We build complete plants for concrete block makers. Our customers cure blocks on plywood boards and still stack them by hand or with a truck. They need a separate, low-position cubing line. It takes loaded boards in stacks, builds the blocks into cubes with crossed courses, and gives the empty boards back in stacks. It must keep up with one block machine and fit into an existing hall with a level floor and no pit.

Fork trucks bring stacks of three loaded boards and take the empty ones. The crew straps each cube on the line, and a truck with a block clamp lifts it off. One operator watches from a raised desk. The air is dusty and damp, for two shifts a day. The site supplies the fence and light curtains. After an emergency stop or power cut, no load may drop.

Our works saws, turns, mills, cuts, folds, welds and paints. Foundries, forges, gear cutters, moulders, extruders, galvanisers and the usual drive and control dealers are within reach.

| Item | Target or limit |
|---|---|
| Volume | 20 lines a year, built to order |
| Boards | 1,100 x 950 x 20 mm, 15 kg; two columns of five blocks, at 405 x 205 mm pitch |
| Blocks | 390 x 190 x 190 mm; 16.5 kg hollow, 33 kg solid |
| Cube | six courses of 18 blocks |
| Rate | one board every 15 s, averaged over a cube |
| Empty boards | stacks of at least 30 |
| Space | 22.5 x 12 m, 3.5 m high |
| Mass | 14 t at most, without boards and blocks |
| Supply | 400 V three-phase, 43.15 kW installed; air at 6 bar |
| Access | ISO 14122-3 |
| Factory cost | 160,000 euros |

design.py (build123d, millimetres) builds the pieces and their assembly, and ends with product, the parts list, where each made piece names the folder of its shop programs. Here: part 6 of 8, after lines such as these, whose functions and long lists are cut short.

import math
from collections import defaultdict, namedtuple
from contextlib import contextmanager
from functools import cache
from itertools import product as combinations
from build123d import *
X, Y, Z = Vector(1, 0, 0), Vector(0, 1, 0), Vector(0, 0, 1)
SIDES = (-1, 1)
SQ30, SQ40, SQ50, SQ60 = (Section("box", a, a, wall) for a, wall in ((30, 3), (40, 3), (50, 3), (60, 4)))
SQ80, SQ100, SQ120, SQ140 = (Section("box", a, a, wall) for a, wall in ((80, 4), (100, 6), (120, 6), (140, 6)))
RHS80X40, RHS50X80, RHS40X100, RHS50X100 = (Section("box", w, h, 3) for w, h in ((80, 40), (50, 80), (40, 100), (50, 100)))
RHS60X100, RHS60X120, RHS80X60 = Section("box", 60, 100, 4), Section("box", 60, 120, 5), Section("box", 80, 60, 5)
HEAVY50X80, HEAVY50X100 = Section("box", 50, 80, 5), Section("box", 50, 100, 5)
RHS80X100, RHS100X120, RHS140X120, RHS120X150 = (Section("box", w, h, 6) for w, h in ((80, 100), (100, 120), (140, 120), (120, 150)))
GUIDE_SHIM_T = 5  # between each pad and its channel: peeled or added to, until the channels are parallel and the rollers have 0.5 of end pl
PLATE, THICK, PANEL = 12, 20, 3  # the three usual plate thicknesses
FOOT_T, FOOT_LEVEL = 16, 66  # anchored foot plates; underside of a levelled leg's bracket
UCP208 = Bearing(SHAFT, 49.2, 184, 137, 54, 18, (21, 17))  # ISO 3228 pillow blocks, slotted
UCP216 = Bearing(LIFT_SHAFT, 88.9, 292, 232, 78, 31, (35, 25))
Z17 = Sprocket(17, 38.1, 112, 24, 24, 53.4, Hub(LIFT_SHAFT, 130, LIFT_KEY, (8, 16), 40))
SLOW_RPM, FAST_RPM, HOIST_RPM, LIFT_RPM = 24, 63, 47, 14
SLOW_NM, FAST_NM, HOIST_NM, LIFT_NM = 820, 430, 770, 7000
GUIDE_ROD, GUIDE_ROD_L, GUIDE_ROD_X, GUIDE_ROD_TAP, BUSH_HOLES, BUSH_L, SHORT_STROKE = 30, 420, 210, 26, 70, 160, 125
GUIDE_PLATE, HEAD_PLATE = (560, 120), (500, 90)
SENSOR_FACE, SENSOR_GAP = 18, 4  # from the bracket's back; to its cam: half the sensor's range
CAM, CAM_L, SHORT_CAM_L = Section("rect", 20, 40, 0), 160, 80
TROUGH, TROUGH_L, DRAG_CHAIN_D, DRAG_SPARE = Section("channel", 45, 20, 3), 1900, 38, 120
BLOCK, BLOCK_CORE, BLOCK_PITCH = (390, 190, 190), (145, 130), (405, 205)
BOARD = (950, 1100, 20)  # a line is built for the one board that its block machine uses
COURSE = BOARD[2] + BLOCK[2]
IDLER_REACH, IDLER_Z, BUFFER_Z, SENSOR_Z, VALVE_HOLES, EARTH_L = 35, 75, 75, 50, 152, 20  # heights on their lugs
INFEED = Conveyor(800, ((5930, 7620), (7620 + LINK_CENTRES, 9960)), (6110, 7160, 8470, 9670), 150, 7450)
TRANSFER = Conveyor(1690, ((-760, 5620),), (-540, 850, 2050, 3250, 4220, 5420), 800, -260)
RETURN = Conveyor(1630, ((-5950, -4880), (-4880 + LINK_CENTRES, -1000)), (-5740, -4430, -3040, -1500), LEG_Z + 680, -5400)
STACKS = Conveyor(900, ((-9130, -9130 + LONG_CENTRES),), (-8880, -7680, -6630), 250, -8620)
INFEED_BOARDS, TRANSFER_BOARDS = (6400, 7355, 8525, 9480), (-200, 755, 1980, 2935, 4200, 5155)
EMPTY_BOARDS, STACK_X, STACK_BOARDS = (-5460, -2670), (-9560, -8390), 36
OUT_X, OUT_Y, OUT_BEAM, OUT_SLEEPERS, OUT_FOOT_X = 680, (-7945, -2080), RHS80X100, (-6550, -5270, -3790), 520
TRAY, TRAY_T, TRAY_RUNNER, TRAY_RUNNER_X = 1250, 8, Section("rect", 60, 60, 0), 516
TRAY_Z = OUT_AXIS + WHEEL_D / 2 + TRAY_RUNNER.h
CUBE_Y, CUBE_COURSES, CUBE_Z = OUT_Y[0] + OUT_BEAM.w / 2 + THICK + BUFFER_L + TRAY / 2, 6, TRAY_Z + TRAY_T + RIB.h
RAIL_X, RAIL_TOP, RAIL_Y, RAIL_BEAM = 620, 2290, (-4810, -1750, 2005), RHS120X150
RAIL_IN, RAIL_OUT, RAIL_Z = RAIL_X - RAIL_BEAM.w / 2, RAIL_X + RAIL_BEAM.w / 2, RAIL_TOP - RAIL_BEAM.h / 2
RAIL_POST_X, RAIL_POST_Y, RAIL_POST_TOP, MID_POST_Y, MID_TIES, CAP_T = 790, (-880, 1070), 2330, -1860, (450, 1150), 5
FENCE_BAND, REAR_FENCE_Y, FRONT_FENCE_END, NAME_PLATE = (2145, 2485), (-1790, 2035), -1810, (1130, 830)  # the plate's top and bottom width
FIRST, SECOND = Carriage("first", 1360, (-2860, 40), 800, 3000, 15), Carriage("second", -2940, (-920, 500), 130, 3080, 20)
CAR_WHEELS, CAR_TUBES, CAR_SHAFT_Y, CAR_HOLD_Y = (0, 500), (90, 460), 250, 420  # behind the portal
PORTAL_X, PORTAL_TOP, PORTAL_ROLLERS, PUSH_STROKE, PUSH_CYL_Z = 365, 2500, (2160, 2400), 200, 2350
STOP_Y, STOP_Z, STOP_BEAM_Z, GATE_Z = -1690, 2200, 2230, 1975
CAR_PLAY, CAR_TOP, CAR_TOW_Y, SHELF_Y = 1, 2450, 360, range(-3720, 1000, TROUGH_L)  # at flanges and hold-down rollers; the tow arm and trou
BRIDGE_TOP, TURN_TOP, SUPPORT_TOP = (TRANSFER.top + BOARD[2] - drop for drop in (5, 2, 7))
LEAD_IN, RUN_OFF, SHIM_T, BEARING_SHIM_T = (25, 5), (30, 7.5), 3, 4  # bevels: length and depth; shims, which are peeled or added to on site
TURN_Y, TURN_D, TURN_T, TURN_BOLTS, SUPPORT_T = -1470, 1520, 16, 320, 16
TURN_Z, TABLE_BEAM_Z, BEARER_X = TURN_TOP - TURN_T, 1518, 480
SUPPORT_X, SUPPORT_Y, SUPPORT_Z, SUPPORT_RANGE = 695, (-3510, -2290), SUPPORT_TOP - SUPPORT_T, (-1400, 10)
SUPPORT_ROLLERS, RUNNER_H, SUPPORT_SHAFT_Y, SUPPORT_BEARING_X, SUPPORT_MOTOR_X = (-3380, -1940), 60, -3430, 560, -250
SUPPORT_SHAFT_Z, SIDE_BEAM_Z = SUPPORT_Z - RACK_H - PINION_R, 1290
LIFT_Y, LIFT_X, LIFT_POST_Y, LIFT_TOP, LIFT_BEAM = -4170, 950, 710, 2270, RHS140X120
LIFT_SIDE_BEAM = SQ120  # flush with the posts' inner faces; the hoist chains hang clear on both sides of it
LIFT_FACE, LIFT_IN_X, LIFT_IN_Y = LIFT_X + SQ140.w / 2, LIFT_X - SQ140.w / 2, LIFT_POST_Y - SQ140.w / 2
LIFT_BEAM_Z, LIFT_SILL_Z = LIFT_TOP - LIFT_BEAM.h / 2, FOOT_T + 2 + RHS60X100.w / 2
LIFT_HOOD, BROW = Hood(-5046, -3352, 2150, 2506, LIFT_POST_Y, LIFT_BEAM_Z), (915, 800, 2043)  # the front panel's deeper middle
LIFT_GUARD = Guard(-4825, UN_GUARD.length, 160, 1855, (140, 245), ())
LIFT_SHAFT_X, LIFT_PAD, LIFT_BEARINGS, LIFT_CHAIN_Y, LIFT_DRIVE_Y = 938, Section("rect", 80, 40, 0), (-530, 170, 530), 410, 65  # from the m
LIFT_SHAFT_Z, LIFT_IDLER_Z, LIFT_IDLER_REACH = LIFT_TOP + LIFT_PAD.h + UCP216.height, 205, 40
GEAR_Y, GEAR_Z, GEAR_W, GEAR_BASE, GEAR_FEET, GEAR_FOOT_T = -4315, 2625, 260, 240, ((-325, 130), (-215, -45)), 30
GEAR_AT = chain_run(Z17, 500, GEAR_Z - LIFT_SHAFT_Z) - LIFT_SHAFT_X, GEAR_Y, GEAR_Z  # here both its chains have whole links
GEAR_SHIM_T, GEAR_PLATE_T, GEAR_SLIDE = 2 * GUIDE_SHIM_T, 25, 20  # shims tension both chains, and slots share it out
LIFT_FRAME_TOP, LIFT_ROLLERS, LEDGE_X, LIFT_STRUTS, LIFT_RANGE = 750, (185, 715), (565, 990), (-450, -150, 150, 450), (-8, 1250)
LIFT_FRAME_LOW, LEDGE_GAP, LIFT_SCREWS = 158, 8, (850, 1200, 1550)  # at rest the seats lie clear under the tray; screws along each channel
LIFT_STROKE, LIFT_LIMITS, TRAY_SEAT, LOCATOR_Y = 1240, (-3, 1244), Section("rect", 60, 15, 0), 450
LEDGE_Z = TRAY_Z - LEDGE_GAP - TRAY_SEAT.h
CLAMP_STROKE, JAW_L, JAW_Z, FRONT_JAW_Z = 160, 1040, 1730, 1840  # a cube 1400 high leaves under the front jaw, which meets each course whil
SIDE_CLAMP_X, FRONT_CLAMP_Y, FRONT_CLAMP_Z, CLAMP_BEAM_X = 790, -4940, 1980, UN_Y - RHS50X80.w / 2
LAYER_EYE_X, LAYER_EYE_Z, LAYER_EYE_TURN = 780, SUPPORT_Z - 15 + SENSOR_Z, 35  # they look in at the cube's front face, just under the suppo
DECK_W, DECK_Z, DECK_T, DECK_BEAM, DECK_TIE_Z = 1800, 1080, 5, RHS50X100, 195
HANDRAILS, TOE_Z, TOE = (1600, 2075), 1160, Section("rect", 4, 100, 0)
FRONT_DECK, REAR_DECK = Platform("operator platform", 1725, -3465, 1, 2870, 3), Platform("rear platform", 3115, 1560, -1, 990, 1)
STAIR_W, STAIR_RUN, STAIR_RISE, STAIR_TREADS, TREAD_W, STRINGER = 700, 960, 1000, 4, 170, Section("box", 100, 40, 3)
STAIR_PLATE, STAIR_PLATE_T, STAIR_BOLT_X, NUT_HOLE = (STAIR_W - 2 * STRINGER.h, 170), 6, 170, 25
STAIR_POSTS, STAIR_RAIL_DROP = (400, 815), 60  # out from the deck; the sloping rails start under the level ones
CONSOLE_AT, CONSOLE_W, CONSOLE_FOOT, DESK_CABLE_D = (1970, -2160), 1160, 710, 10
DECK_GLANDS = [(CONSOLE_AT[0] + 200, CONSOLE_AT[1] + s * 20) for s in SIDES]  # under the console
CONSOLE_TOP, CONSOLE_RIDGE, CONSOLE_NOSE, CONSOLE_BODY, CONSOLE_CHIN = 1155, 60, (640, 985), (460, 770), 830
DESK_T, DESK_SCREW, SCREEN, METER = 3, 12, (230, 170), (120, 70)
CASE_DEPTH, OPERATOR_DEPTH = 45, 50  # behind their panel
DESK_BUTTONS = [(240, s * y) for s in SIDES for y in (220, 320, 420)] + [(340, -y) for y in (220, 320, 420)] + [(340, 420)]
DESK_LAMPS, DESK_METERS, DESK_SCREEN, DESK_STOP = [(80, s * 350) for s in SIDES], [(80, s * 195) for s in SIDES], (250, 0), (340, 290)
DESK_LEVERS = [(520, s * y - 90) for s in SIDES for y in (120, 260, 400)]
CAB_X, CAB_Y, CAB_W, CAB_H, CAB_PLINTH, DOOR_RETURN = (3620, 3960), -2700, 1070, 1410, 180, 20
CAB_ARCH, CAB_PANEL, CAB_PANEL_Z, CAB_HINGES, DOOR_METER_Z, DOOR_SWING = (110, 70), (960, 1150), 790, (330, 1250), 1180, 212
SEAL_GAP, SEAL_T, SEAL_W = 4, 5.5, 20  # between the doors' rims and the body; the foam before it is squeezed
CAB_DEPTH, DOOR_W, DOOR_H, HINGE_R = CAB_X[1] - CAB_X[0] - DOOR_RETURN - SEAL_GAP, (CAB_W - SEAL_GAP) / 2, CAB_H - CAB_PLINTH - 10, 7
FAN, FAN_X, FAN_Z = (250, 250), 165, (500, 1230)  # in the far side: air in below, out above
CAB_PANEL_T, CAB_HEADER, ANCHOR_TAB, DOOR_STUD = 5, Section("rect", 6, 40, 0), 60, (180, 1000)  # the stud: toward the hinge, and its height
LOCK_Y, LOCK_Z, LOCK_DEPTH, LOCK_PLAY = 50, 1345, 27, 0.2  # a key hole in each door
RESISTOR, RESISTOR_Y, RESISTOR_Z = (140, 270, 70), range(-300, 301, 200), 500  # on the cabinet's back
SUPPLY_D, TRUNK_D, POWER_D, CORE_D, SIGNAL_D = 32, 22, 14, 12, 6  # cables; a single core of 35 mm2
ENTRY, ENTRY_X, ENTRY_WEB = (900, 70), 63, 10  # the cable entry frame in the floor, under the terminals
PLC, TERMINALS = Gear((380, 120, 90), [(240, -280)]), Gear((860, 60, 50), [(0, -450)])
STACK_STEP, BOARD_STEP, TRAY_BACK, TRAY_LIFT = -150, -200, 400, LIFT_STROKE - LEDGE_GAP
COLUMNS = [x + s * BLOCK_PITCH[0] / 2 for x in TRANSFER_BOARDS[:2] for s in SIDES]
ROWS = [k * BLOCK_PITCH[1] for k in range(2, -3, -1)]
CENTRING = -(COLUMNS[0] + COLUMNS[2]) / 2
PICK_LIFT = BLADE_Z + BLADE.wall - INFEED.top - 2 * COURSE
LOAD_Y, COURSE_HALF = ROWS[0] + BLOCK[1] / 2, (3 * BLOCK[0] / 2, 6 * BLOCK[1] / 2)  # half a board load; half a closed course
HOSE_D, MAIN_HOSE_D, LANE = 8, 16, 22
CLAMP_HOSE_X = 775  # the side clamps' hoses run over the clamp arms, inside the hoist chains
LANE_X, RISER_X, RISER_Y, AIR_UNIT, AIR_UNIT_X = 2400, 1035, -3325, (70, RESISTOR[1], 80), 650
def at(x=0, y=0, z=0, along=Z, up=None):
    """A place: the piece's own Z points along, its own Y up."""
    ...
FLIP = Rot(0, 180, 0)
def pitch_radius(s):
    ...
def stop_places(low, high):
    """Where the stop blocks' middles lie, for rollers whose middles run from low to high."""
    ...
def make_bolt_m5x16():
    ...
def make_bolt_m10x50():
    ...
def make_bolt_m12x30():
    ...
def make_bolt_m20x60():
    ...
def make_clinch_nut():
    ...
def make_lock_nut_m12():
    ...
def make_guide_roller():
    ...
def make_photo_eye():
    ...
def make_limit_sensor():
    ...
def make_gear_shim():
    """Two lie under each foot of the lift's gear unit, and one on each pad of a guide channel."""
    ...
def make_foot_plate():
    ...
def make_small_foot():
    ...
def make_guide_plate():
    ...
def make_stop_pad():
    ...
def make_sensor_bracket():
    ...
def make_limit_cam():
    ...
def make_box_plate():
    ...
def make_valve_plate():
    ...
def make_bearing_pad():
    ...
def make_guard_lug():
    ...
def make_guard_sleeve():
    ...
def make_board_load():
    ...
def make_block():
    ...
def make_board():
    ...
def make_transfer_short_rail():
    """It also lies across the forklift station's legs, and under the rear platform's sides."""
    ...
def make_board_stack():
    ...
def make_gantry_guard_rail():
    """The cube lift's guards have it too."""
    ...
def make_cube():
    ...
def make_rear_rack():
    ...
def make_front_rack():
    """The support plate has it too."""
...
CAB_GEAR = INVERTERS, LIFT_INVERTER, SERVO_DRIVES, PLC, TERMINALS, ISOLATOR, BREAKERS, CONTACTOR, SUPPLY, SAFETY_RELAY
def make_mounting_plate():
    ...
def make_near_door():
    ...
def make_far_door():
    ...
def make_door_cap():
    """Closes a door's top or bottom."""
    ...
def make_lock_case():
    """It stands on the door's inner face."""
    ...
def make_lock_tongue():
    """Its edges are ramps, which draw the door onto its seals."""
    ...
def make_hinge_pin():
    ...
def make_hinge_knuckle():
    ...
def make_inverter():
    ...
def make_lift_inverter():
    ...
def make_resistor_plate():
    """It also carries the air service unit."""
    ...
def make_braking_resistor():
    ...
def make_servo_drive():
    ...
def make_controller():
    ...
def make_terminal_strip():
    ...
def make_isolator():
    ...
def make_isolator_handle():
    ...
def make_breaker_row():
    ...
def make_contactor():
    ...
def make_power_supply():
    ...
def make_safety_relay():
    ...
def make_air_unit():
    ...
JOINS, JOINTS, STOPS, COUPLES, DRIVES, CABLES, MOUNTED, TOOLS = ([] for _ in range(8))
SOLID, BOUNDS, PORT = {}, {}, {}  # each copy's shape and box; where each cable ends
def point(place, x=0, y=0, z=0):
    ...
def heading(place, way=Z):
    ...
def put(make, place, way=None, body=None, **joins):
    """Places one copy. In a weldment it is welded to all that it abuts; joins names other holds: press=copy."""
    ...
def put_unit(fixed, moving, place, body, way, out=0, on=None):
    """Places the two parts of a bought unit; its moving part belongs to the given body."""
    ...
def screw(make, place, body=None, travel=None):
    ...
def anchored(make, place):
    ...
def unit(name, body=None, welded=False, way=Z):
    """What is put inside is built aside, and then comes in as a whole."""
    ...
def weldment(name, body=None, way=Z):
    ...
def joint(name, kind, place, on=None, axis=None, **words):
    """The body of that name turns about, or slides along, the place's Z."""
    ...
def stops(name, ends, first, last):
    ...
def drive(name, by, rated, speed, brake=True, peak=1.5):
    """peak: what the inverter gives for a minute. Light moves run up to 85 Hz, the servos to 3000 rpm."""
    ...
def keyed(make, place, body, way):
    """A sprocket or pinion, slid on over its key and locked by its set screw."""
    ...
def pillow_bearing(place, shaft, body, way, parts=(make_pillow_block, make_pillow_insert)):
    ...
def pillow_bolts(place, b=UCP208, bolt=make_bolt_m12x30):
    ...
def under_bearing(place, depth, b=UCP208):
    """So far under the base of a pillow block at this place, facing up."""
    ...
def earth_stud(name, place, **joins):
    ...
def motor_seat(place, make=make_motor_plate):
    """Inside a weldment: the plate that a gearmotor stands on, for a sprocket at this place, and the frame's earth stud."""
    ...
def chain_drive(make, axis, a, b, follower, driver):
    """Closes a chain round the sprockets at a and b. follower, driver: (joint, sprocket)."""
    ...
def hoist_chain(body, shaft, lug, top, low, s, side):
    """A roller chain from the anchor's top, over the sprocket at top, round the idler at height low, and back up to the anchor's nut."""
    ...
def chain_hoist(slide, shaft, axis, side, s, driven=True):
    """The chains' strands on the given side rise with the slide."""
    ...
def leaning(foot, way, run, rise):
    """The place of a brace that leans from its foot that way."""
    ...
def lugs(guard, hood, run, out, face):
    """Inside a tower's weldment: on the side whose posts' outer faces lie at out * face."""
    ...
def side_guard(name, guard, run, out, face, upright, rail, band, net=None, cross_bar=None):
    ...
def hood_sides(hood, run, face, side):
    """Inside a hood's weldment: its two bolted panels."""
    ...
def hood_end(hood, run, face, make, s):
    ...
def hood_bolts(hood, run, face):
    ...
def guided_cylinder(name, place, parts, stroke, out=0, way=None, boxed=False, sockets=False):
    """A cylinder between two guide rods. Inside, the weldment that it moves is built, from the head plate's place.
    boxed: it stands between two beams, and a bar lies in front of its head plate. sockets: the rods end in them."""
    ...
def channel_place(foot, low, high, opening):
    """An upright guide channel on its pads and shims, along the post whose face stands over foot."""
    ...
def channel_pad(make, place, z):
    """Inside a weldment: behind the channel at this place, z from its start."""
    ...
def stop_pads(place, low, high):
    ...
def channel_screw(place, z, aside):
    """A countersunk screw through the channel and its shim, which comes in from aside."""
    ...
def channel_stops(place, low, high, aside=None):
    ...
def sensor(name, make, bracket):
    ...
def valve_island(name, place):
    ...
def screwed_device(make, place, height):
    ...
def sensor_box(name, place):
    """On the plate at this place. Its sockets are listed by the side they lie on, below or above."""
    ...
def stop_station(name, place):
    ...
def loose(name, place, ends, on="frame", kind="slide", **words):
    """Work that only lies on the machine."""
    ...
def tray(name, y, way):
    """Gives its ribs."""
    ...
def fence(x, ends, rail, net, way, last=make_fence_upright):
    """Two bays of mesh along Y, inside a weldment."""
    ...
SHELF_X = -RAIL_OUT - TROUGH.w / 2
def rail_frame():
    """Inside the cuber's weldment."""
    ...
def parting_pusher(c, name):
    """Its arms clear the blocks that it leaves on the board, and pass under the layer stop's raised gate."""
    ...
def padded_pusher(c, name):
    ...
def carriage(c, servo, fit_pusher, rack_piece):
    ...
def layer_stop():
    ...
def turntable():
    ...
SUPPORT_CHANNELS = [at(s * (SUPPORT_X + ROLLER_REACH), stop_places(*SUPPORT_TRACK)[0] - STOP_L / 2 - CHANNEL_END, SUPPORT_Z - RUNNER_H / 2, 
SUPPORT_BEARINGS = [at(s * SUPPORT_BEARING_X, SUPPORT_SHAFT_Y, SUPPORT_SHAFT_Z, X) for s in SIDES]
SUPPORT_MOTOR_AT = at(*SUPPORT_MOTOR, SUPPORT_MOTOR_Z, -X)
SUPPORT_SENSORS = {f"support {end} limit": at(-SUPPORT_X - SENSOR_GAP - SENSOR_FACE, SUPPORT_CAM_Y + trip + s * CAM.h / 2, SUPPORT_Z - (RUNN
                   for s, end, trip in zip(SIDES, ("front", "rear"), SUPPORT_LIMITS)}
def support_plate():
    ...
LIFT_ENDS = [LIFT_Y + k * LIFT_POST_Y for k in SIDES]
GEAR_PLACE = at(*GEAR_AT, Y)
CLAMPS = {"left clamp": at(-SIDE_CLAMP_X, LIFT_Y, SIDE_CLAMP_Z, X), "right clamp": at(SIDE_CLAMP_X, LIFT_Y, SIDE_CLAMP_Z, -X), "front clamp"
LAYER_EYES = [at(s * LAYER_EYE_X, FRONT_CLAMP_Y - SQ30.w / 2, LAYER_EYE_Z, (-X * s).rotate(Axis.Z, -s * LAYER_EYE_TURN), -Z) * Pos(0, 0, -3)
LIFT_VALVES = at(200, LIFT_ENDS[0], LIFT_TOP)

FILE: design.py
LIFT_CAM = Vector(SENSOR_Z - LIFT_IN_X, LIFT_ENDS[1] - SQ140.w / 2 - 10, LEDGE_Z - THICK - CAM.h / 2)  # its end, under the left ledge
LIFT_SENSORS = {f"lift {end} limit": at(-LIFT_IN_X, LIFT_CAM.Y + SENSOR_GAP + SENSOR_FACE, LIFT_CAM.Z + trip + s * CAM.h / 2, -Y, X)
                for s, end, trip in zip(SIDES, ("lower", "upper"), LIFT_LIMITS)}
CUBER_BOX = at(-LIFT_X, LIFT_ENDS[1] + SQ140.w / 2, 900, Y)
CUBER_STOPS = {"outfeed": at(-LIFT_FACE, LIFT_ENDS[0] - 30, 1200, -X), "rear": at(RAIL_POST_X, RAIL_POST_Y[1] + SQ120.w / 2, 1300, Y)}


def lift_bearings(s):
    return [at(s * LIFT_SHAFT_X, LIFT_Y + y, LIFT_SHAFT_Z, Y) for y in sorted(-s * y for y in LIFT_BEARINGS)]


def lift_channels(s):
    return [channel_place((s * LIFT_X, LIFT_Y + k * LIFT_IN_Y), *LIFT_TRACK, -Y * k) for k in SIDES]


def lift_idler_lug(s, k):
    return at(s * LIFT_SHAFT_X, LIFT_Y + k * (LIFT_CHAIN_Y - LIFT_IDLER_REACH - THICK), LIFT_SILL_Z + RHS60X100.w / 2, Y * k)


def tower_frame():
    """Inside the cuber's weldment: the lift's four posts and the two middle ones, with all that joins them."""
    for s in SIDES:
        out = X * s
        for y in (*LIFT_ENDS, MID_POST_Y):
            if y == LIFT_ENDS[1]:
                put(make_lift_side_beam, at(s * (LIFT_IN_X + LIFT_SIDE_BEAM.w / 2), LIFT_Y - LIFT_IN_Y, LIFT_BEAM_Z, Y), out)
            if y == MID_POST_Y:
                put(make_table_side_beam, at(s * LIFT_X, LIFT_ENDS[1] + SQ140.w / 2, SIDE_BEAM_Z, Y), out)
            put(make_lift_post, at(s * LIFT_X, y, FOOT_T), out)
            anchored(make_foot_plate, at(s * LIFT_X, y, 0))
            put(make_lift_post_cap, at(s * LIFT_X, y, LIFT_TOP - CAP_T))
            if y != LIFT_ENDS[0]:
                put(make_lift_stub, at(s * RAIL_OUT, y, LIFT_BEAM_Z, out), Z)
        put(make_lift_sill, at(s * LIFT_X, LIFT_Y - LIFT_IN_Y, LIFT_SILL_Z, Y, X), out)
        for place in lift_channels(s):
            stop_pads(place, *LIFT_TRACK)
            for z in LIFT_SCREWS:
                channel_pad(make_channel_pad, place, z - place.position.Z)
        if s < 0:
            put(make_lift_front_beam, at(-LIFT_IN_X, LIFT_ENDS[0], LIFT_BEAM_Z, X))
    for z in (MID_TIES[1], TABLE_BEAM_Z):
        put(make_middle_beam, at(-LIFT_IN_X, MID_POST_Y, z, X), Y)
    put(make_middle_tie, at(-LIFT_IN_X, MID_POST_Y, MID_TIES[0], X), Y)
    put(make_middle_beam, at(-LIFT_IN_X, LIFT_ENDS[1], SUPPORT_SHAFT_Z - UCP208.height - BEARING_SHIM_T - THICK - RHS100X120.h / 2, X), -Y)
    for place in SUPPORT_BEARINGS:
        put(make_bearing_pad, under_bearing(place, BEARING_SHIM_T + THICK))
    for k in SIDES:
        put(make_support_motor_tie, at(RHS100X120.w / 2 - LIFT_X, SUPPORT_MOTOR[1] + k * 90, SIDE_BEAM_Z + (RHS100X120.h - RHS50X100.h) / 2, X), Z)
    motor_seat(SUPPORT_MOTOR_AT)
    for s, channel in zip(SIDES, SUPPORT_CHANNELS):
        for y in (*stop_places(*SUPPORT_TRACK), SUPPORT_SCREW_Y):
            put(make_channel_stub, at(s * LIFT_IN_X, y, SUPPORT_Z - RUNNER_H / 2, -X * s), -X * s)
            channel_pad(make_channel_pad if y == SUPPORT_SCREW_Y else make_stop_pad, channel, y - channel.position.Y)
        lugs(LIFT_GUARD, LIFT_HOOD, Y, X * s, LIFT_FACE)
        put(make_guard_lug, at(s * LIFT_FACE, FRONT_FENCE_END - SQ30.w / 2, LIFT_BEAM_Z, X * s))
        for place in lift_bearings(s):
            put(make_lift_bearing_pad, place * at(-UCP216.length / 2, -UCP216.height - LIFT_PAD.h / 2, 0, X, Y))
        for k in SIDES:
            put(make_lift_idler_lug, lift_idler_lug(s, k), Z)
            put(make_clamp_arm, at(s * RAIL_OUT, LIFT_Y + k * GUIDE_ROD_X, LIFT_TOP - LIFT_BEAM.h + SQ60.h / 2, X * s), -Z)
            put(make_clamp_hanger, at(s * (400 + k * 250), FRONT_CLAMP_Y + SQ50.w / 2, LIFT_TOP - LIFT_BEAM.h, -Z), -Z)
    put(make_clamp_beam, at(-CLAMP_BEAM_X, FRONT_CLAMP_Y + RHS50X80.w / 2, FRONT_CLAMP_Z + (GUIDE_PLATE[1] + RHS50X80.h) / 2, X), -Y)
    for place in CLAMPS.values():
        put(make_guide_plate, place, -Z)
    for s, place in zip(SIDES, LAYER_EYES):
        put(make_layer_eye_rod, at(s * LAYER_EYE_X, FRONT_CLAMP_Y - SQ30.w / 2, LAYER_EYE_Z), -Y)
        put(make_sensor_bracket, place, -Y)
    put(make_valve_plate, LIFT_VALVES)
    for place in LIFT_SENSORS.values():
        put(make_sensor_bracket, place, heading(place, Y))
    put(make_box_plate, CUBER_BOX, Y)


def gear_base():
    """Inside the cuber's weldment, across the rail beams."""
    for z in GEAR_FEET[1]:
        put(make_gear_bearer, at(-RAIL_OUT, GEAR_AT[1] + z, RAIL_TOP + RHS60X100.w / 2, X, Y), Z)
    put(make_gear_plate, GEAR_PLACE * at(0, -GEAR_BASE - GEAR_SHIM_T - GEAR_PLATE_T, 0, Y, -Z), Z)
    earth_stud("cube lift", GEAR_PLACE * at(GEAR_FEET[0][0], -GEAR_BASE - GEAR_SHIM_T - GEAR_PLATE_T / 2, GEAR_FEET[1][0] - 70, -Z))

def layer_clamps():
    for name, place in CLAMPS.items():
        side = name != "front clamp"
        make, low, ahead = (make_side_jaw_plate, JAW_Z, THICK / 2) if side else (make_front_jaw_plate, FRONT_JAW_Z, THICK + RHS60X120.w / 2)
        with guided_cylinder(name, place, (make_clamp_cylinder, make_clamp_piston), CLAMP_STROKE, sockets=side) as head:
            jaw = head * Pos(0, low + RHS60X120.h / 2 - place.position.Z, ahead)
            with weldment(name + " jaw"):
                put(make, head)
                beam = put(make_jaw_bar, jaw * at(-JAW_L / 2, 0, 0, X, Y), heading(place))
            put(make_jaw_pad, jaw * Pos(0, 0, RHS60X120.w / 2), heading(place), glue=beam)
    valve_island("clamp valves", LIFT_VALVES)
    for side, place in zip(("left", "right"), LAYER_EYES):
        sensor(side + " layer eye", make_photo_eye, place)


def cube_lift():
    for x, z, depth in combinations(*GEAR_FEET, (GEAR_SHIM_T, GUIDE_SHIM_T)):
        put(make_gear_shim, GEAR_PLACE * at(x, -GEAR_BASE - depth, z, Y), Z)
    with unit("lift motor"):
        by = put_unit(make_lift_gearmotor, make_lift_output, GEAR_PLACE, "lift motor", Z)
        wheels = [keyed(make_lift_sprocket, GEAR_PLACE * Pos(0, 0, z), "lift motor", [Y * 300]) for z in LIFT_GEAR_KEYS]
    for x, z in combinations(*GEAR_FEET):
        place = GEAR_PLACE * at(x, GEAR_FOOT_T - GEAR_BASE, z, Y)
        put(make_bolt_m20x60, place, [Z * 68, Y * math.copysign(100, z + GEAR_W / 2)])
    joint("lift motor", "hinge", GEAR_PLACE)
    PORT["cube lift"] = GEAR_PLACE * at(-500, -15, -GEAR_W / 2 - 225, -Z)
    for limit, place in LIFT_SENSORS.items():
        sensor(limit, make_limit_sensor, place)
    for s, wheel, belt in zip(SIDES, wheels, (make_left_lift_chain, make_right_lift_chain)):
        name, body, x = "cube lift" + " left" * (s < 0), f"lift shaft {'left' if s < 0 else 'right'}", s * LIFT_X
        channels = lift_channels(s)
        for k in SIDES:
            screw(make_lift_idler, lift_idler_lug(s, k) * Pos(0, LIFT_IDLER_Z - LIFT_SILL_Z - RHS60X100.w / 2, THICK))
        with unit(name + " with channels", name, way=[X * s * 700]):
            with weldment(name + " frame"):
                ledge = put(make_lift_ledge, at(0, LIFT_Y, LEDGE_Z - THICK, Z, Y * s))
                put(make_tray_seat, at(s * (LEDGE_X[0] + TRAY_SEAT.w / 2), LIFT_Y - LIFT_FRAME_Y, LEDGE_Z + TRAY_SEAT.h / 2, Y), Z)
                for k in SIDES:
                    put(make_tray_locator, at(s * (TRAY / 2 + 1), LIFT_Y + k * LOCATOR_Y + s * THICK / 2, LEDGE_Z, -Y * s), Z)
                if s < 0:
                    put(make_limit_cam, at(*LIFT_CAM, -Y), -Z)
                for z in (LEDGE_Z + HEAVY50X80.h / 2, LIFT_FRAME_TOP - HEAVY50X80.h / 2):
                    put(make_lift_frame_rail, at(x, LIFT_Y - LIFT_FRAME_Y, z, Y), Z)
                    for y in LIFT_STRUTS * (z < LIFT_FRAME_TOP - HEAVY50X80.h):
                        put(make_lift_frame_strut, at(x, LIFT_Y + y, LEDGE_Z + HEAVY50X80.h), Z)
                for k in SIDES:
                    put(make_lift_frame_end, at(x, LIFT_Y + k * LIFT_FRAME_Y, LIFT_FRAME_LOW, Y * k), Y * k)
                    put(make_lift_anchor_lug, at(s * LIFT_SHAFT_X + pitch_radius(Z17), LIFT_Y + k * LIFT_CHAIN_Y, LIFT_FRAME_TOP, Z, X))
            rollers = [screw(make_guide_roller, at(x, LIFT_Y + k * (LIFT_FRAME_Y + THICK), z, Y * k)) for k in SIDES for z in LIFT_ROLLERS]
            for place in channels:
                put(make_lift_channel, place, -heading(place, Y), "frame")
        ends = [channel_stops(place, *LIFT_TRACK, X * s * 250) for place in channels][0]
        for place, z in combinations(channels, LIFT_SCREWS):
            channel_screw(place, z - place.position.Z, X * s * 250)
        joint(name, "slide", at(x, LIFT_Y, LEDGE_Z), range=LIFT_RANGE)
        stops(name, LIFT_RANGE, (rollers[0], ends[0]), (rollers[1], ends[1]))

        axis, seats = at(s * LIFT_SHAFT_X, LIFT_Y, LIFT_SHAFT_Z, -Y * s), lift_bearings(s)
        parts = make_lift_pillow_block, make_lift_pillow_insert
        with unit(body):
            shaft = put(make_lift_shaft, axis * Pos(0, 0, LIFT_BEARINGS[0] - 45), body=body)
            driven = keyed(make_lift_sprocket, axis * Pos(0, 0, -LIFT_DRIVE_Y), body, [Y * s * 620])
            pillow_bearing(seats[1], shaft, body, [-Y * s * 500], parts)
            for k in SIDES:
                keyed(make_lift_sprocket, at(s * LIFT_SHAFT_X, LIFT_Y + k * LIFT_CHAIN_Y, LIFT_SHAFT_Z, Y), body, [Y * k * 250])
                pillow_bearing(seats[1 + k], shaft, body, Y * k, parts)
        for place in seats:
            pillow_bolts(place, UCP216, make_bolt_m20x60)
        joint(body, "hinge", at(s * LIFT_SHAFT_X, LIFT_Y, LIFT_SHAFT_Z, Y))
        y, pair = LIFT_Y + s * LIFT_DRIVE_Y, [(body, driven), ("lift motor", wheel)]
        chain_drive(belt, Y, (s * LIFT_SHAFT_X, y, LIFT_SHAFT_Z), (GEAR_AT[0], y, GEAR_AT[2]), *pair[::-s])
        for k in SIDES:
            hoist_chain(name, body, LIFT_FRAME_TOP, Vector(s * LIFT_SHAFT_X, LIFT_Y + k * LIFT_CHAIN_Y, LIFT_SHAFT_Z), LIFT_IDLER_Z, Z17, X)
        chain_hoist(name, body, Y, X, Z17, s > 0)
    drive("cube lift", by, LIFT_NM / pitch_radius(Z17) * 1000, LIFT_RPM * Z17.teeth * Z17.pitch / 60)
    TOOLS.append({"on": ledge, "at": [0, LIFT_Y, LEDGE_Z], "payload_kg": 4850})


def lift_covers():
    for s in SIDES:
        side_guard(f"lift guard {s}", LIFT_GUARD, Y, X * s, LIFT_FACE, make_lift_guard_upright, make_gantry_guard_rail, make_lift_band, make_lift_mesh)
    with weldment("lift hood"):
        hood_sides(LIFT_HOOD, Y, LIFT_FACE, make_lift_hood_side)
        hood_end(LIFT_HOOD, Y, LIFT_FACE, make_lift_hood_front, -1)
        for s in SIDES:
            fence(s * FRONT_FENCE_X, FRONT_FENCE_Y, make_front_fence_rail, make_front_fence_mesh, -X * s, make_bolted_fence_upright)
            put(make_guard_sleeve, at(s * (FRONT_FENCE_X - SQ30.w / 2), FRONT_FENCE_END - SQ30.w / 2, LIFT_BEAM_Z, X * s), X * s)
    hood_bolts(LIFT_HOOD, Y, LIFT_FACE)
    for s in SIDES:
        screw(make_bolt_m10x50, at(s * (FRONT_FENCE_X + SQ30.w / 2), FRONT_FENCE_END - SQ30.w / 2, LIFT_BEAM_Z, X * s))


def cuber():
    with unit("cuber"):
        with weldment("cuber frame"):
            tower_frame()
            rail_frame()
            gear_base()
            put(make_resistor_plate, AIR_PLACE, Y)
            for place in CUBER_STOPS.values():
                put(make_box_plate, place, heading(place))
        for name, place in CUBER_STOPS.items():
            stop_station(name, place)
        sensor_box("cuber box", CUBER_BOX)
        screwed_device(make_air_unit, AIR_PLACE * Pos(0, 0, PLATE), AIR_UNIT[1])
        support_plate()
        turntable()
        layer_stop()
        layer_clamps()
        cube_lift()
        carriage(FIRST, (make_first_servo, make_first_servo_output), parting_pusher, make_rear_rack)
        carriage(SECOND, (make_second_servo, make_second_servo_output), padded_pusher, make_front_rack)
        lift_covers()


def platform(p, beam, deck, tie, handrail):
    home, across, inward = at(p.x, p.y, 0, Z, Y * p.facing), X * p.facing, Y * p.facing
    leg, post = SQ60.w, SQ40.w
    in_x, in_y = (lambda s, by: DECK_W / 2 + s * (DECK_W / 2 - by)), (lambda s, by: p.depth / 2 + s * (p.depth / 2 - by))

    def standing(make, x, y, way):
        for piece, z in ((make_handrail_shoe, DECK_Z), (make, DECK_Z + CAP_T)):
            put(piece, home * Pos(x, y, z), way)

    with weldment(p.name, way=[Z * 20, inward * -4000]):
        put(deck, home * Pos(0, 0, DECK_Z - DECK_T))
        for s, k in combinations(SIDES, SIDES):
            put(make_platform_leg, home * Pos(in_x(s, leg / 2), in_y(k, leg / 2), PLATE), -Z)
            MOUNTED.append(put(make_small_foot, home * Pos(in_x(s, leg / 2), in_y(k, leg / 2), 0), -Z))
            standing(make_corner_post, in_x(s, post / 2), in_y(k, post / 2), Z)
        for s in SIDES:
            put(make_deck_cross_beam, home * at(leg, in_y(s, DECK_BEAM.w / 2), DECK_BEAM_Z, X), -Z)
            put(make_deck_cross_tie, home * at(leg, in_y(s, leg / 2), DECK_TIE_Z, X), Z)
            put(beam, home * at(in_x(s, leg - DECK_BEAM.w / 2), leg, DECK_BEAM_Z, Y), -Z)
            put(tie, home * at(in_x(s, leg / 2), leg, DECK_TIE_Z, Y), Z)
            put(handrail, home * at(in_x(s, post / 2), post, HANDRAILS[1], Y), Z)
            for k in range(p.bays):
                y = post + k * (rail_bay(p) + SQ30.w)
                if k:
                    standing(make_handrail_post, in_x(s, post / 2), y - SQ30.w / 2, across * s)
                put(make_knee_rail, home * at(in_x(s, post / 2), y, HANDRAILS[0], Y), across * s)
                put(make_long_toe_board, home * at(in_x(s, post / 2), y, TOE_Z, Y), across * s)
        for k in range(1, p.bays + 1):
            put(make_deck_cross_beam, home * at(leg, k * p.depth / (p.bays + 1) + 100 * (k == 2), DECK_BEAM_Z, X), -Z)
        put(make_cross_toe_board, home * at(post, in_y(1, post / 2), TOE_Z, X), Z)
        standing(make_corner_post, STAIR_X[0], post / 2, Z)
        for make, z in ((make_gate_toe_board, TOE_Z), *((make_gate_rail, z) for z in HANDRAILS)):
            put(make, home * at(post, post / 2, z, X), -inward)

        sloping = lambda x, out, z: home * leaning((x, -out, z - out * STAIR_TAN), Y, STAIR_RUN, STAIR_RISE)
        for x in STAIR_X:
            put(make_stringer, sloping(x, STAIR_RUN, STAIR_RISE), -inward)
            for out in STAIR_POSTS:
                put(make_stair_post, home * at(x, -out, STAIR_RISE - out * STAIR_TAN + STRINGER.w / 2 / STAIR_COS, Z, -X), Z)
            put(make_upper_stair_rail, sloping(x, STAIR_POSTS[0] - SQ30.w / 2, HANDRAILS[0] - STAIR_RAIL_DROP), across)
            put(make_upper_stair_rail, sloping(x, STAIR_POSTS[1] - SQ30.w / 2, HANDRAILS[0] - STAIR_RAIL_DROP), across)
            put(make_stair_handrail, sloping(x, STAIR_POSTS[1] + SQ30.w / 2, HANDRAILS[1] - STAIR_RAIL_DROP), Z)
        put(make_stair_plate, home * at(sum(STAIR_X) / 2, 0, DECK_Z - DECK_T - STAIR_PLATE[1] / 2, -Y), -inward)
        for k in range(1, STAIR_TREADS + 1):
            z = k * DECK_Z / (STAIR_TREADS + 1)
            put(make_tread, home * at(STAIR_X[0] + STRINGER.h / 2, (z - 15 - STAIR_RISE) / STAIR_TAN, z, X), -inward)
    for x in STAIR_BOLTS:
        screw(make_bolt_m12x30, home * at(x, -STAIR_PLATE_T, DECK_BEAM_Z, -Y))
        screw(make_lock_nut_m12, home * at(x, DECK_BEAM.wall, DECK_BEAM_Z, Y), travel=100)


def bezel_nuts(size, place, sheet, way=None):
    for x, y in bezel_screws(size):
        put(make_clinch_nut, place * Pos(x, y, -PANEL) * FLIP, way or -heading(place), press=sheet)


def bezel(make, size, place, way=None):
    put(make, place, way or heading(place))
    for x, y in bezel_screws(size):
        screw(make_bolt_m5x16, place * Pos(x, y, 8))


def console():
    home = Pos(*CONSOLE_AT, DECK_Z)
    desk = home * Plane((CONSOLE_RIDGE, 0, CONSOLE_TOP), x_dir=DESK_DOWN, z_dir=DESK_DOWN.cross(Y)).location
    for x, y in DECK_GLANDS:
        screw(make_cable_gland, at(x, y, DECK_Z))
    with unit("console"):
        with weldment("console body"):
            put(make_console_back, home * at(0, CONSOLE_IN / 2, 0, -Y))
            for s in SIDES:
                put(make_console_side, home * at(0, s * (CONSOLE_W - PANEL) / 2 + PANEL / 2, 0, -Y), Y * s)
            put(make_console_front, home * at(0, CONSOLE_IN / 2, 0, -Y), X)
            put(make_console_trim, home * at(CONSOLE_NOSE[0], 0, 0, X), X)
            for s in SIDES:
                put(make_console_foot, home * at(0, s * (CONSOLE_W - RHS80X40.w) / 2, RHS80X40.h / 2, X), -Z)
                put(make_desk_ledge, desk * Pos(DESK_L / 2, s * (CONSOLE_IN / 2 - DESK_SCREW), -6), Z)
        with unit("desk", way=heading(desk)):
            sheet = put(make_desk, desk)
            panels = [(make, size, desk * at(x, y, DESK_T, Z, -X)) for make, size, places in ((make_touch_panel, SCREEN, [DESK_SCREEN]), (make_panel_meter, METER, DESK_METERS)) for x, y in places]
            for make, size, place in panels:
                bezel_nuts(size, place, sheet)
            for make, places in ((make_push_button, DESK_BUTTONS), (make_pilot_lamp, DESK_LAMPS), (make_stop_button, [DESK_STOP]), (make_lever_switch, DESK_LEVERS)):
                for x, y in places:
                    screw(make, desk * Pos(x, y, DESK_T))
                    screw(make_ring_nut, desk * Pos(x, y, 0) * FLIP)
            for panel in panels:
                bezel(*panel)
        for x, y in DESK_SCREWS:
            screw(make_bolt_m5x16, desk * Pos(x, y, DESK_T))
    for x, y in CONSOLE_BOLTS:
        put(make_lock_nut_m12, at(x, y, DECK_Z + RHS80X40.wall), [X * math.copysign(80, x - CONSOLE_AT[0] - CONSOLE_FOOT / 2)])
        screw(make_bolt_m12x30, at(x, y, DECK_Z - DECK_T, -Z))
    back = lambda place, depth: desk * at(*place, DESK_T - depth, -Z)
    PORT["touch panel"], PORT["stop button"] = back(DESK_SCREEN, CASE_DEPTH), back(DESK_STOP, OPERATOR_DEPTH)
    PORT["desk"] = [back(place, OPERATOR_DEPTH) for place in (*DESK_BUTTONS, *DESK_LAMPS, *DESK_LEVERS)] + [back(place, CASE_DEPTH) for place in DESK_METERS]


def platforms():
    platform(FRONT_DECK, make_long_deck_beam, make_long_deck, make_long_deck_tie, make_long_handrail)
    platform(REAR_DECK, make_transfer_short_rail, make_short_deck, make_short_deck_tie, make_knee_rail)
    console()


MOUNTING_PLATE = at(CAB_X[0] + PANEL + SQ30.w, CAB_Y, CAB_PANEL_Z, X)
FANS = [at(CAB_X[0] + FAN_X, CAB_Y + CAB_W / 2, z, Y) for z in FAN_Z]


def cabinet():
    front, walls = CAB_X[0] + CAB_DEPTH, {}
    resistors = [at(CAB_X[0], CAB_Y + y, RESISTOR_Z, -X) for y in RESISTOR_Y]
    handle, entry = at(CAB_X[0] + HANDLE_X, CAB_Y + CAB_W / 2, HANDLE_Z, Y), at(CAB_X[0] + ENTRY_X, CAB_Y, CAB_FLOOR, Z, -X)
    gear = zip(CAB_GEAR, (make_inverter, make_lift_inverter, make_servo_drive, make_controller, make_terminal_strip, make_isolator, make_breaker_row, make_contactor, make_power_supply, make_safety_relay))
    with unit("cabinet"):
        with weldment("cabinet body"):
            put(make_cabinet_back, at(CAB_X[0], CAB_Y + CAB_IN / 2, 0, -Y))
            floor = put(make_cabinet_floor, at((CAB_X[0] + PANEL + front) / 2, CAB_Y, CAB_FLOOR - PANEL), X)
            for s, side in zip(SIDES, (make_cabinet_side, make_cabinet_fan_side)):
                put(make_cabinet_rail, at(CAB_X[0] + PANEL + SQ30.w / 2, CAB_Y + s * (CAB_PANEL[0] - SQ30.w) / 2, CAB_PANEL_Z - CAB_PANEL[1] / 2 + 50), X)
                walls[s] = put(side, at(CAB_X[0], CAB_Y + s * (CAB_W - PANEL) / 2 + PANEL / 2, 0, -Y), Y * s)
            put(make_mounting_plate, MOUNTING_PLATE, [X * 400])
            put(make_cabinet_plinth, at(front - PANEL, CAB_Y, 0, X), X)
            sill, header = (put(make_cabinet_header, at(front - CAB_HEADER.w / 2, CAB_Y - CAB_IN / 2, z, Y), X) for z in (CAB_FLOOR + CAB_HEADER.h / 2, CAB_H - PANEL - CAB_HEADER.h / 2))
            jambs = [put(make_cabinet_jamb, at(front - CAB_HEADER.w / 2, CAB_Y + s * (CAB_IN - CAB_HEADER.h) / 2, CAB_FLOOR + CAB_HEADER.h), X) for s in SIDES]
            for x, s in combinations((CAB_X[0] + 10 + ANCHOR_TAB / 2, front - 10 - ANCHOR_TAB / 2), SIDES):
                MOUNTED.append(put(make_anchor_tab, at(x, CAB_Y + s * (CAB_IN - ANCHOR_TAB) / 2, 0), -Z))
            for place in resistors:
                put(make_resistor_plate, place, -X)
            earth_stud("cabinet", at(front - 120, CAB_Y - 300, CAB_FLOOR))
        for place in FANS:
            bezel_nuts(FAN, place, walls[1], [Y * -60, X * 350])
        bezel_nuts(ENTRY, entry, floor, [Z * -200])
        bezel(make_cable_entry, ENTRY, entry, [X * 60, Z * 60, X * 300])
        for place in resistors:
            screwed_device(make_braking_resistor, place * Pos(0, 0, PLATE), RESISTOR[1])
        PORT["resistors"] = [place * at(50, -RESISTOR[1] / 2, 40, -Y) for place in resistors[:-1]]
        PORT["resistor link"] = [place * at(-50, -RESISTOR[1] / 2, 40, -Y) for place in resistors[-2:]]
        screw(make_isolator_handle, handle, travel=100)
        put(make_ring_nut, handle * Pos(0, 0, -PANEL) * FLIP, [Y * -100])
        for g, make in gear:
            for x, y in g.places:
                screwed_device(make, MOUNTING_PLATE * Pos(x, y, CAB_PANEL_T), g.size[1])
        doors = {}
        for s, make in zip(SIDES, (make_near_door, make_far_door)):
            name, middle, wall = f"{'near' if s < 0 else 'far'} door", CAB_Y + s * (CAB_W - DOOR_W) / 2, walls[s]
            lock, stud = at(CAB_X[1] - PANEL, CAB_Y + s * LOCK_Y, LOCK_Z, -X), at(CAB_X[1] - PANEL, middle + s * DOOR_STUD[0], DOOR_STUD[1], -X)
            meter = at(CAB_X[1], middle, DOOR_METER_Z, X)
            with unit(name, name, way=[Z * -30, X * 200]):
                with weldment(name + " leaf"):
                    door = put(make, at(CAB_X[1], middle, CAB_PLINTH, Z, X))
                    for k, z in zip(SIDES, (CAB_PLINTH - PANEL, CAB_PLINTH + DOOR_H)):
                        put(make_door_cap, at(CAB_X[1], middle, z, Z, X), Z * k)
                case, tongue = put_unit(make_lock_case, make_lock_tongue, lock, name + " lock", -X)
                JOINS.append([case, door, "weld"])
                earth_stud(name, stud, weld=door)
                bezel_nuts(METER, meter, door)
                bezel(make_panel_meter, METER, meter)
                if s > 0:
                    put(make_middle_seal, at(CAB_X[1] - DOOR_RETURN + 7, CAB_Y + SEAL_GAP / 2, CAB_PLINTH + DOOR_H / 2, -Y), -Y, glue=door)
            joint(name + " lock", "hinge", lock, name, range=[0, 90], holds_by=[case, tongue])
            stops(name + " lock", (0, 90), (case, tongue), (case, tongue))
            PORT[name] = at(CAB_X[1] - CASE_DEPTH, middle, DOOR_METER_Z, -X)
            for z in CAB_HINGES:
                place = at(front + SEAL_GAP, CAB_Y + s * (CAB_W / 2 + HINGE_R), z, -Z * s, -Y * s)
                pin, knuckle = put_unit(make_hinge_pin, make_hinge_knuckle, place, name, Y * s)
                JOINS.extend([[pin, wall, "weld"], [knuckle, door, "weld"]])
            joint(name, "hinge", place, axis=Z * s, range=[0, DOOR_SWING], holds_by=[tongue, header], after={name + " lock": 90})
            doors[name] = door, (knuckle, wall)
        seal = put(make_door_seal, at(front, CAB_Y, CAB_PLINTH + DOOR_H / 2, X), "wound", glue=[sill, header, *jambs])  # run round the opening from a roll, with the doors open
        for name, (door, wide_open) in doors.items():
            stops(name, (0, DOOR_SWING), (door, seal), wide_open)
        for place in FANS:
            bezel(make_filter_fan, FAN, place)


def named(what, places):
    return [f"{what} {k}" for k, _ in enumerate(places, 1)]


WAITING, PICKED, LOADED, EMPTY = named("stack", INFEED_BOARDS), named("picked board", range(2)), named("loaded board", TRANSFER_BOARDS), named("empty board", EMPTY_BOARDS)


COURSE_Y, SPARE_Y = LOAD_Y - COURSE_HALF[1], STOP_Y + RHS40X100.w / 2 + COURSE_HALF[1]  # a course's middle, once it is closed up on the board and at the gate
ROW_GAP, COLUMN_GAPS = BLOCK_PITCH[1] - BLOCK[1], (COLUMNS[1] - COLUMNS[0] - BLOCK[0], COLUMNS[1] - COLUMNS[2] + BLOCK[0])
COURSE_ROWS = ["layer", *named("row", ROWS)[1:], "spare row"]
CLOSED_ROWS = dict.fromkeys(COURSE_ROWS[1:-1], ROW_GAP)
CLOSED_COLUMNS = {f"{row} {side} block": gap for row in COURSE_ROWS for side, gap in zip(("left", "right"), COLUMN_GAPS)}

TURNED_BACK = (COLUMNS[1] + CENTRING) + COURSE_HALF[0]  # from the middle it turned about to the back of a turned and closed course
COURSE_END = LIFT_Y + COURSE_HALF[0] - TURNED_BACK


def loaded_board(x, z, body, under=()):
    """Gives the load of blocks."""
    board = put(make_board, at(x, 0, z), [Z * 5], body, rests=under)
    return put(make_board_load, at(x, 0, z + BOARD[2]), [Z * 5], body, rests=board)


def course_to(y):
    return {"layer.slide": y - COURSE_Y, "spare row.slide": y - SPARE_Y}


def lay_block(x, y, z, body, **joins):
    """It comes down between the rail beams, and across over the others."""
    put(make_block, at(x, y, z), [Z * (BLOCK[2] + 10), Vector(-x, -y), Z * 1500], body, **joins)


def course():
    """Five rows on the first two boards, and the row that the last course left at the gate."""
    top, raised = TRANSFER.top + BOARD[2], {"second pusher": PUSH_STROKE}
    places = [(0, y, top) for y in ROWS] + [(CENTRING, SPARE_Y - COURSE_HALF[1] + BLOCK[1] / 2, TURN_TOP)]
    for row, (shift, y, z) in zip(COURSE_ROWS, places):
        lay_block(COLUMNS[1] + shift, y, z, row)
        for side, x, gap in zip(("left", "right"), COLUMNS[:3:2], COLUMN_GAPS):
            lay_block(x + shift, y, z, f"{row} {side} block")
            loose(f"{row} {side} block", at(x + shift, y, z, X), sorted((0, gap)), row)
    for behind, row, y in zip(COURSE_ROWS, COURSE_ROWS[1:-1], ROWS[1:]):
        loose(row, at(COLUMNS[1], y, top, Y), [0, ROW_GAP], behind)
    end, turning = course_to(COURSE_END), course_to(TURN_Y)
    loose("layer", at(-CENTRING, COURSE_Y, top, Y), {"slide": [end["layer.slide"], 0], "turn": [0, 90]}, LOADED[0], "turn-slide", about=list(Z),
          after={**dict.fromkeys(LOADED, CENTRING), **raised, **CLOSED_ROWS, **end, "layer.slide": turning["layer.slide"]})
    loose("spare row", at(0, SPARE_Y, TURN_TOP, Y), {"slide": [end["spare row.slide"], 0], "turn": [0, 90]}, kind="turn-slide", about=list(Z),
          after={**raised, "spare row.slide": turning["spare row.slide"]})


def work():
    """Boards, blocks and trays only lie on the line, and are carried along by it."""
    for k, (name, x) in enumerate(zip(WAITING, INFEED_BOARDS)):
        under, top = loaded_board(x, INFEED.top + COURSE, name, loaded_board(x, INFEED.top, name)), INFEED.top + 2 * COURSE
        loose(name, at(x, 0, INFEED.top, X), [STACK_STEP, 0], after=dict.fromkeys(WAITING[:k], STACK_STEP))
        if k < len(PICKED):
            loaded_board(x, top, PICKED[k])
            loose(PICKED[k], at(x, 0, top), [0, PICK_LIFT], name)
        else:
            loaded_board(x, top, name, under)
    for k, (name, x) in enumerate(zip(LOADED, TRANSFER_BOARDS)):
        if k < 2:
            board = put(make_board, at(x, 0, TRANSFER.top), [Z * 5], name)
        else:
            loaded_board(x, TRANSFER.top, name)
        loose(name, at(x, 0, TRANSFER.top, X), [CENTRING, 0], after=dict.fromkeys(LOADED[:k], CENTRING))
    for y in ROWS:
        lay_block(COLUMNS[3], y, TRANSFER.top + BOARD[2], LOADED[1], rests=board)
    course()
    for name, x in zip(EMPTY, EMPTY_BOARDS):
        put(make_board, at(x, 0, RETURN.top), Z, name)
        loose(name, at(x, 0, RETURN.top, X), [BOARD_STEP, 0])
    put(make_board_stack, at(STACK_X[0], 0, STACKS.top), Z, rests=["Station chain-1", "Station chain-2"])
    put(make_board_stack, at(STACK_X[1], 0, STACKS.top), Z, "board stack")
    loose("board stack", at(STACK_X[1], 0, STACKS.top, X), [BOARD_STEP, 0])
    tray("lift tray", LIFT_Y, [Y * -1700, Z * 600])
    loose("lift tray", at(0, LIFT_Y, TRAY_Z), [0, TRAY_LIFT])
    ribs = tray("cube tray", CUBE_Y, Z)
    put(make_cube, at(0, CUBE_Y, CUBE_Z), Z, "cube tray", rests=ribs)
    loose("cube tray", at(0, CUBE_Y, TRAY_Z, Y), [0, TRAY_BACK])


# ======================================================================== Cables and hoses
def path(port, *legs, lead=50):
    """From a port straight out, then on by legs. A leg sets one coordinate, as ("z", 7); a body's name hands the rest over to that body."""
    body, points = "frame", []
    if isinstance(port, tuple):
        body, port = port
    here = point(port, z=lead)
    points += [(body, port.position), (body, here)]
    for leg in legs:
        if isinstance(leg, str):
            body = leg
        else:
            there = Vector(*(leg[1] if axis == leg[0] else v for axis, v in zip("xyz", here)))
            points += [(body, there)] * ((there - here).length > 0.01)
            here = there
    return points


def lay(d, points, finish="#6a6b70 plastic", loop=0):
    """Rounds the corners of a path. loop: the radius of its last two corners before the frame takes it over."""
    handed = [body for body, _ in points].index("frame") if loop else 0
    ways = [(b - a).normalized() for (_, a), (_, b) in zip(points, points[1:])]
    runs = [(b - a).length for (_, a), (_, b) in zip(points, points[1:])]
    through = [(*points[0], ways[0])]
    for k, (body, corner) in enumerate(points[1:-1]):
        if ways[k].dot(ways[k + 1]) < 0.99:
            r = min(loop if handed - 3 <= k < handed - 1 else 3.5 * d, runs[k] * (0.48 if k else 0.95), runs[k + 1] * (0.48 if k < len(runs) - 2 else 0.95))
            through += [(body, corner - ways[k] * r, ways[k]), (body, corner + ways[k + 1] * r, ways[k + 1])]
    through.append((*points[-1], ways[-1]))
    CABLES.append({"d": d, "finish": finish, "through": [[body, list(p), list(way)] for body, p, way in through]})


def hose(points, d=HOSE_D, loop=0):
    lay(d, points, "#64809c plastic", loop)


def drag_chain(body, arm, run, travel, floor):
    """A cable chain from the middle of a tow arm, round its loop and along its trough to mid travel; run: "x" or "y".
    Gives the height of its upper run, the legs of a cable inside it, and its bend radius."""
    way = X if run == "x" else Y
    high, low, tow = arm.Z + (SQ30.h + DRAG_CHAIN_D) / 2, floor + TROUGH.wall + DRAG_CHAIN_D / 2, arm.dot(way)
    r, fixed = (high - low) / 2, tow + sum(travel) / 2
    legs = (run, (tow + fixed - (travel[1] - travel[0]) / 2 - DRAG_SPARE) / 2 - r), ("z", low), "frame", (run, fixed)
    lay(DRAG_CHAIN_D, path((body, at(arm.X, arm.Y, high, -way) * Pos(0, 0, -SQ30.w / 2)), *legs, lead=5), "#26262a plastic", r)
    return high, legs, r


def earth(points):
    lay(SIGNAL_D, points, "#8fa82a plastic")


def down_to(port):
    """The last legs, onto a port that faces up."""
    return ("x", port.position.X), ("y", port.position.Y), ("z", port.position.Z)


def valve_port(name, k, row):
    return PORT[name] * Pos((k - 1.5) * 31, row * 22, 0)


STRIP = point(MOUNTING_PLATE, *TERMINALS.places[0], CAB_PANEL_T + TERMINALS.size[2] / 2)
STRIP_BOTTOM, STRIP_TOP = (STRIP.Z + s * TERMINALS.size[1] / 2 for s in SIDES)
LANES, FREE_ENTRIES = iter(range(-17, 22)), entry_places()


def next_entry(d):
    """The y of the next free grommet for a cable so thick."""
    entry = next(entry for entry in FREE_ENTRIES if entry[0] == d)
    FREE_ENTRIES.remove(entry)
    return CAB_Y + entry[1]


def to_cabinet(d, port, *legs, by_line=False, lead=50, loop=0):
    """Down to the floor and to the next free terminal; by_line: under the board conveyors."""
    # Along the floor they lie in the site's covered ducts, which are not drawn
    k = next(LANES)
    lanes = [("y", (k - 8) * LANE), ("x", LANE_X + k * LANE)] if by_line else [("x", LANE_X - k * LANE - 500)]
    lay(d, path(port, *legs, ("z", d / 2), *lanes, ("y", next_entry(d)), ("x", STRIP.X), ("z", STRIP_BOTTOM), lead=lead), loop=loop)


AIR_PLACE = at(AIR_UNIT_X, MID_POST_Y + RHS100X120.w / 2, MID_TIES[1], Y)
AIR_SLOTS = iter(combinations((-22, 22), (30, 52, 74)))


def to_air_unit(port, *legs, loop=0):
    x, z = next(AIR_SLOTS)
    outlet = point(AIR_PLACE, x, -AIR_UNIT[1] / 2, z + 6)
    hose(path(port, *legs, ("z", HOSE_D / 2), ("y", outlet.Y + 90), ("x", outlet.X), ("y", outlet.Y), ("z", outlet.Z)), loop=loop)


def cuber_cables():
    riser = lambda k: (("y", RISER_Y + k * LANE), ("x", RISER_X))
    over = lambda d: ("z", LIFT_TOP + d / 2 + 1)
    to_cabinet(TRUNK_D, PORT["cube lift"], ("z", RAIL_TOP + 30), ("x", RAIL_OUT + 20), over(TRUNK_D), *riser(0), lead=80)
    to_cabinet(SIGNAL_D, valve_port("clamp valves", 3, 0), ("x", RAIL_OUT + 45), over(SIGNAL_D), *riser(1))
    to_air_unit(valve_port("clamp valves", 3, 1), ("x", RAIL_OUT + 60), over(HOSE_D), *riser(2), ("z", HOSE_D / 2), ("x", LIFT_IN_X - 80))
    to_cabinet(POWER_D, PORT["support plate"], ("x", RISER_X), ("y", RISER_Y + 3 * LANE))
    below, above = (PORT["cuber box"][s] for s in SIDES)
    to_cabinet(SIGNAL_D, below[3], ("z", 100), ("y", RISER_Y + 4 * LANE))
    for k, (name, socket) in enumerate(zip((*SUPPORT_SENSORS, "lift upper limit"), above)):
        lay(SIGNAL_D, path(PORT[name], *[("z", 1100)] * (k < 2), ("y", socket.position.Y), ("z", 1040 + 20 * k), *down_to(socket), lead=20 + 10 * k))
    lay(SIGNAL_D, path(PORT["lift lower limit"], ("y", below[0].position.Y), ("z", 750), *down_to(below[0]), lead=20))
    to_cabinet(SIGNAL_D, PORT["outfeed stop"], ("z", 100), ("y", LIFT_ENDS[0] - 150), ("z", SIGNAL_D / 2), ("x", OUT_X + 20), ("y", RISER_Y + 7 * LANE))
    to_cabinet(SIGNAL_D, PORT["outfeed eye"], ("z", SIGNAL_D / 2), ("y", OUT_SLEEPERS[0] + 100), ("x", OUT_X), ("y", RISER_Y + 5 * LANE), lead=20)
    to_cabinet(SIGNAL_D, PORT["tray eye"], ("z", SIGNAL_D / 2), ("x", OUT_X), ("y", RISER_Y + 6 * LANE), lead=20)
    to_cabinet(POWER_D, PORT["outfeed"], ("z", POWER_D / 2 + 100), ("y", OUT_Y[1] + 70))
    to_cabinet(POWER_D, PORT["turntable"])
    for name, lead in (("turntable", 40), ("cube lift", 95)):
        box = PORT[name].position
        earth(path(PORT[name + " earth"], ("z", box.Z + 20), ("x", box.X - 25), ("y", box.Y), lead=lead))
    for k, side in enumerate(("left", "right")):
        lay(SIGNAL_D, path(PORT[side + " layer eye"], ("z", LIFT_TOP + 170), *down_to(valve_port("clamp valves", 3 * k, -1)), lead=20))
    for k, port in enumerate(PORT["front clamp"]):
        hose(path(port * at(9, 0, -6, X), ("y", FRONT_CLAMP_Y - 35 - 15 * k), ("z", LIFT_TOP + 120), *down_to(valve_port("clamp valves", 1, k)), lead=80 + 15 * k))
    for s, name in zip(SIDES, ("left clamp", "right clamp")):
        for k, port in enumerate(PORT[name]):
            hose(path(port, *[over(HOSE_D + 10)] * k, ("x", s * (CLAMP_HOSE_X - 15 * k)), ("z", LIFT_BEAM_Z + 15), ("y", LIFT_ENDS[0] + 90), ("z", LIFT_TOP + 140 + 12 * k), *down_to(valve_port("clamp valves", 1 + s, k)), lead=75))
    for k, port in enumerate(PORT["layer stop"]):
        hose(path(port * at(9, 0, -6, X), ("z", STOP_Z + 220 + 15 * k), *down_to(valve_port("stop valves", 0, -k)), lead=80 + 15 * k))
    behind = ("y", MID_POST_Y + SQ140.w / 2 + 15)
    clear = lambda d, k: (("z", d / 2), ("y", MID_POST_Y + 240 + k * LANE))
    to_cabinet(SIGNAL_D, valve_port("stop valves", 3, 0), ("x", LIFT_IN_X - 100), behind, *clear(SIGNAL_D, 0))
    to_air_unit(valve_port("stop valves", 2, 0), ("x", LIFT_IN_X - 120), behind)
    to_cabinet(SIGNAL_D, AIR_PLACE * at(-AIR_UNIT[0] / 2, 0, 60, -X), *clear(SIGNAL_D, 1), lead=30)
    to_cabinet(SIGNAL_D, PORT["rear stop"], ("z", 100), ("x", RAIL_POST_X + 170), by_line=True)

    # Each carriage's motor cable, bus cable and hose run in a cable chain, and leave its trough beside a post
    for c, post in ((SECOND, behind[1]), (FIRST, RAIL_POST_Y[1] - 135)):
        name = f"{c.name} carriage"
        valves, (high, legs, r) = name + " valves", drag_chain(name, Vector(SHELF_X, c.y + CAR_TOW_Y, CAR_TOP + SQ30.h / 2), "y", c.range, LIFT_TOP)
        trail = lambda k: (("z", high), ("x", SHELF_X + (-7, 7, 14)[k]), *legs, ("y", post - 200), ("z", LIFT_TOP + 120), ("y", post), ("x", 60 - LIFT_IN_X + 20 * k))
        to_cabinet(POWER_D, (name, PORT[name]), *trail(0), *clear(POWER_D, 2) * (c is SECOND), by_line=c is FIRST, lead=80, loop=r)
        to_cabinet(SIGNAL_D, (name, valve_port(valves, 0, 0)), *trail(1), *clear(SIGNAL_D, 3) * (c is SECOND), by_line=c is FIRST, loop=r)
        earth(path((name, PORT[name + " earth"]), ("y", c.y + CAR_SHAFT_Y + 85)))
        to_air_unit((name, valve_port(valves, 0, -1)), *trail(2), ("z", HOSE_D / 2), ("x", -RAIL_X), loop=r)
        lay(SIGNAL_D, path((name, PORT[name + " eye"]), ("z", PORTAL_TOP - 10), *down_to(valve_port(valves, 3, 1))))
        for k, port in enumerate(PORT[f"{c.name} pusher"]):
            hose(path((name, port), ("z", PORTAL_TOP - 25), ("y", c.y + CAR_TUBES[0] + 15 * k), *down_to(valve_port(valves, 1 + k, -1)), lead=40 + 15 * k))
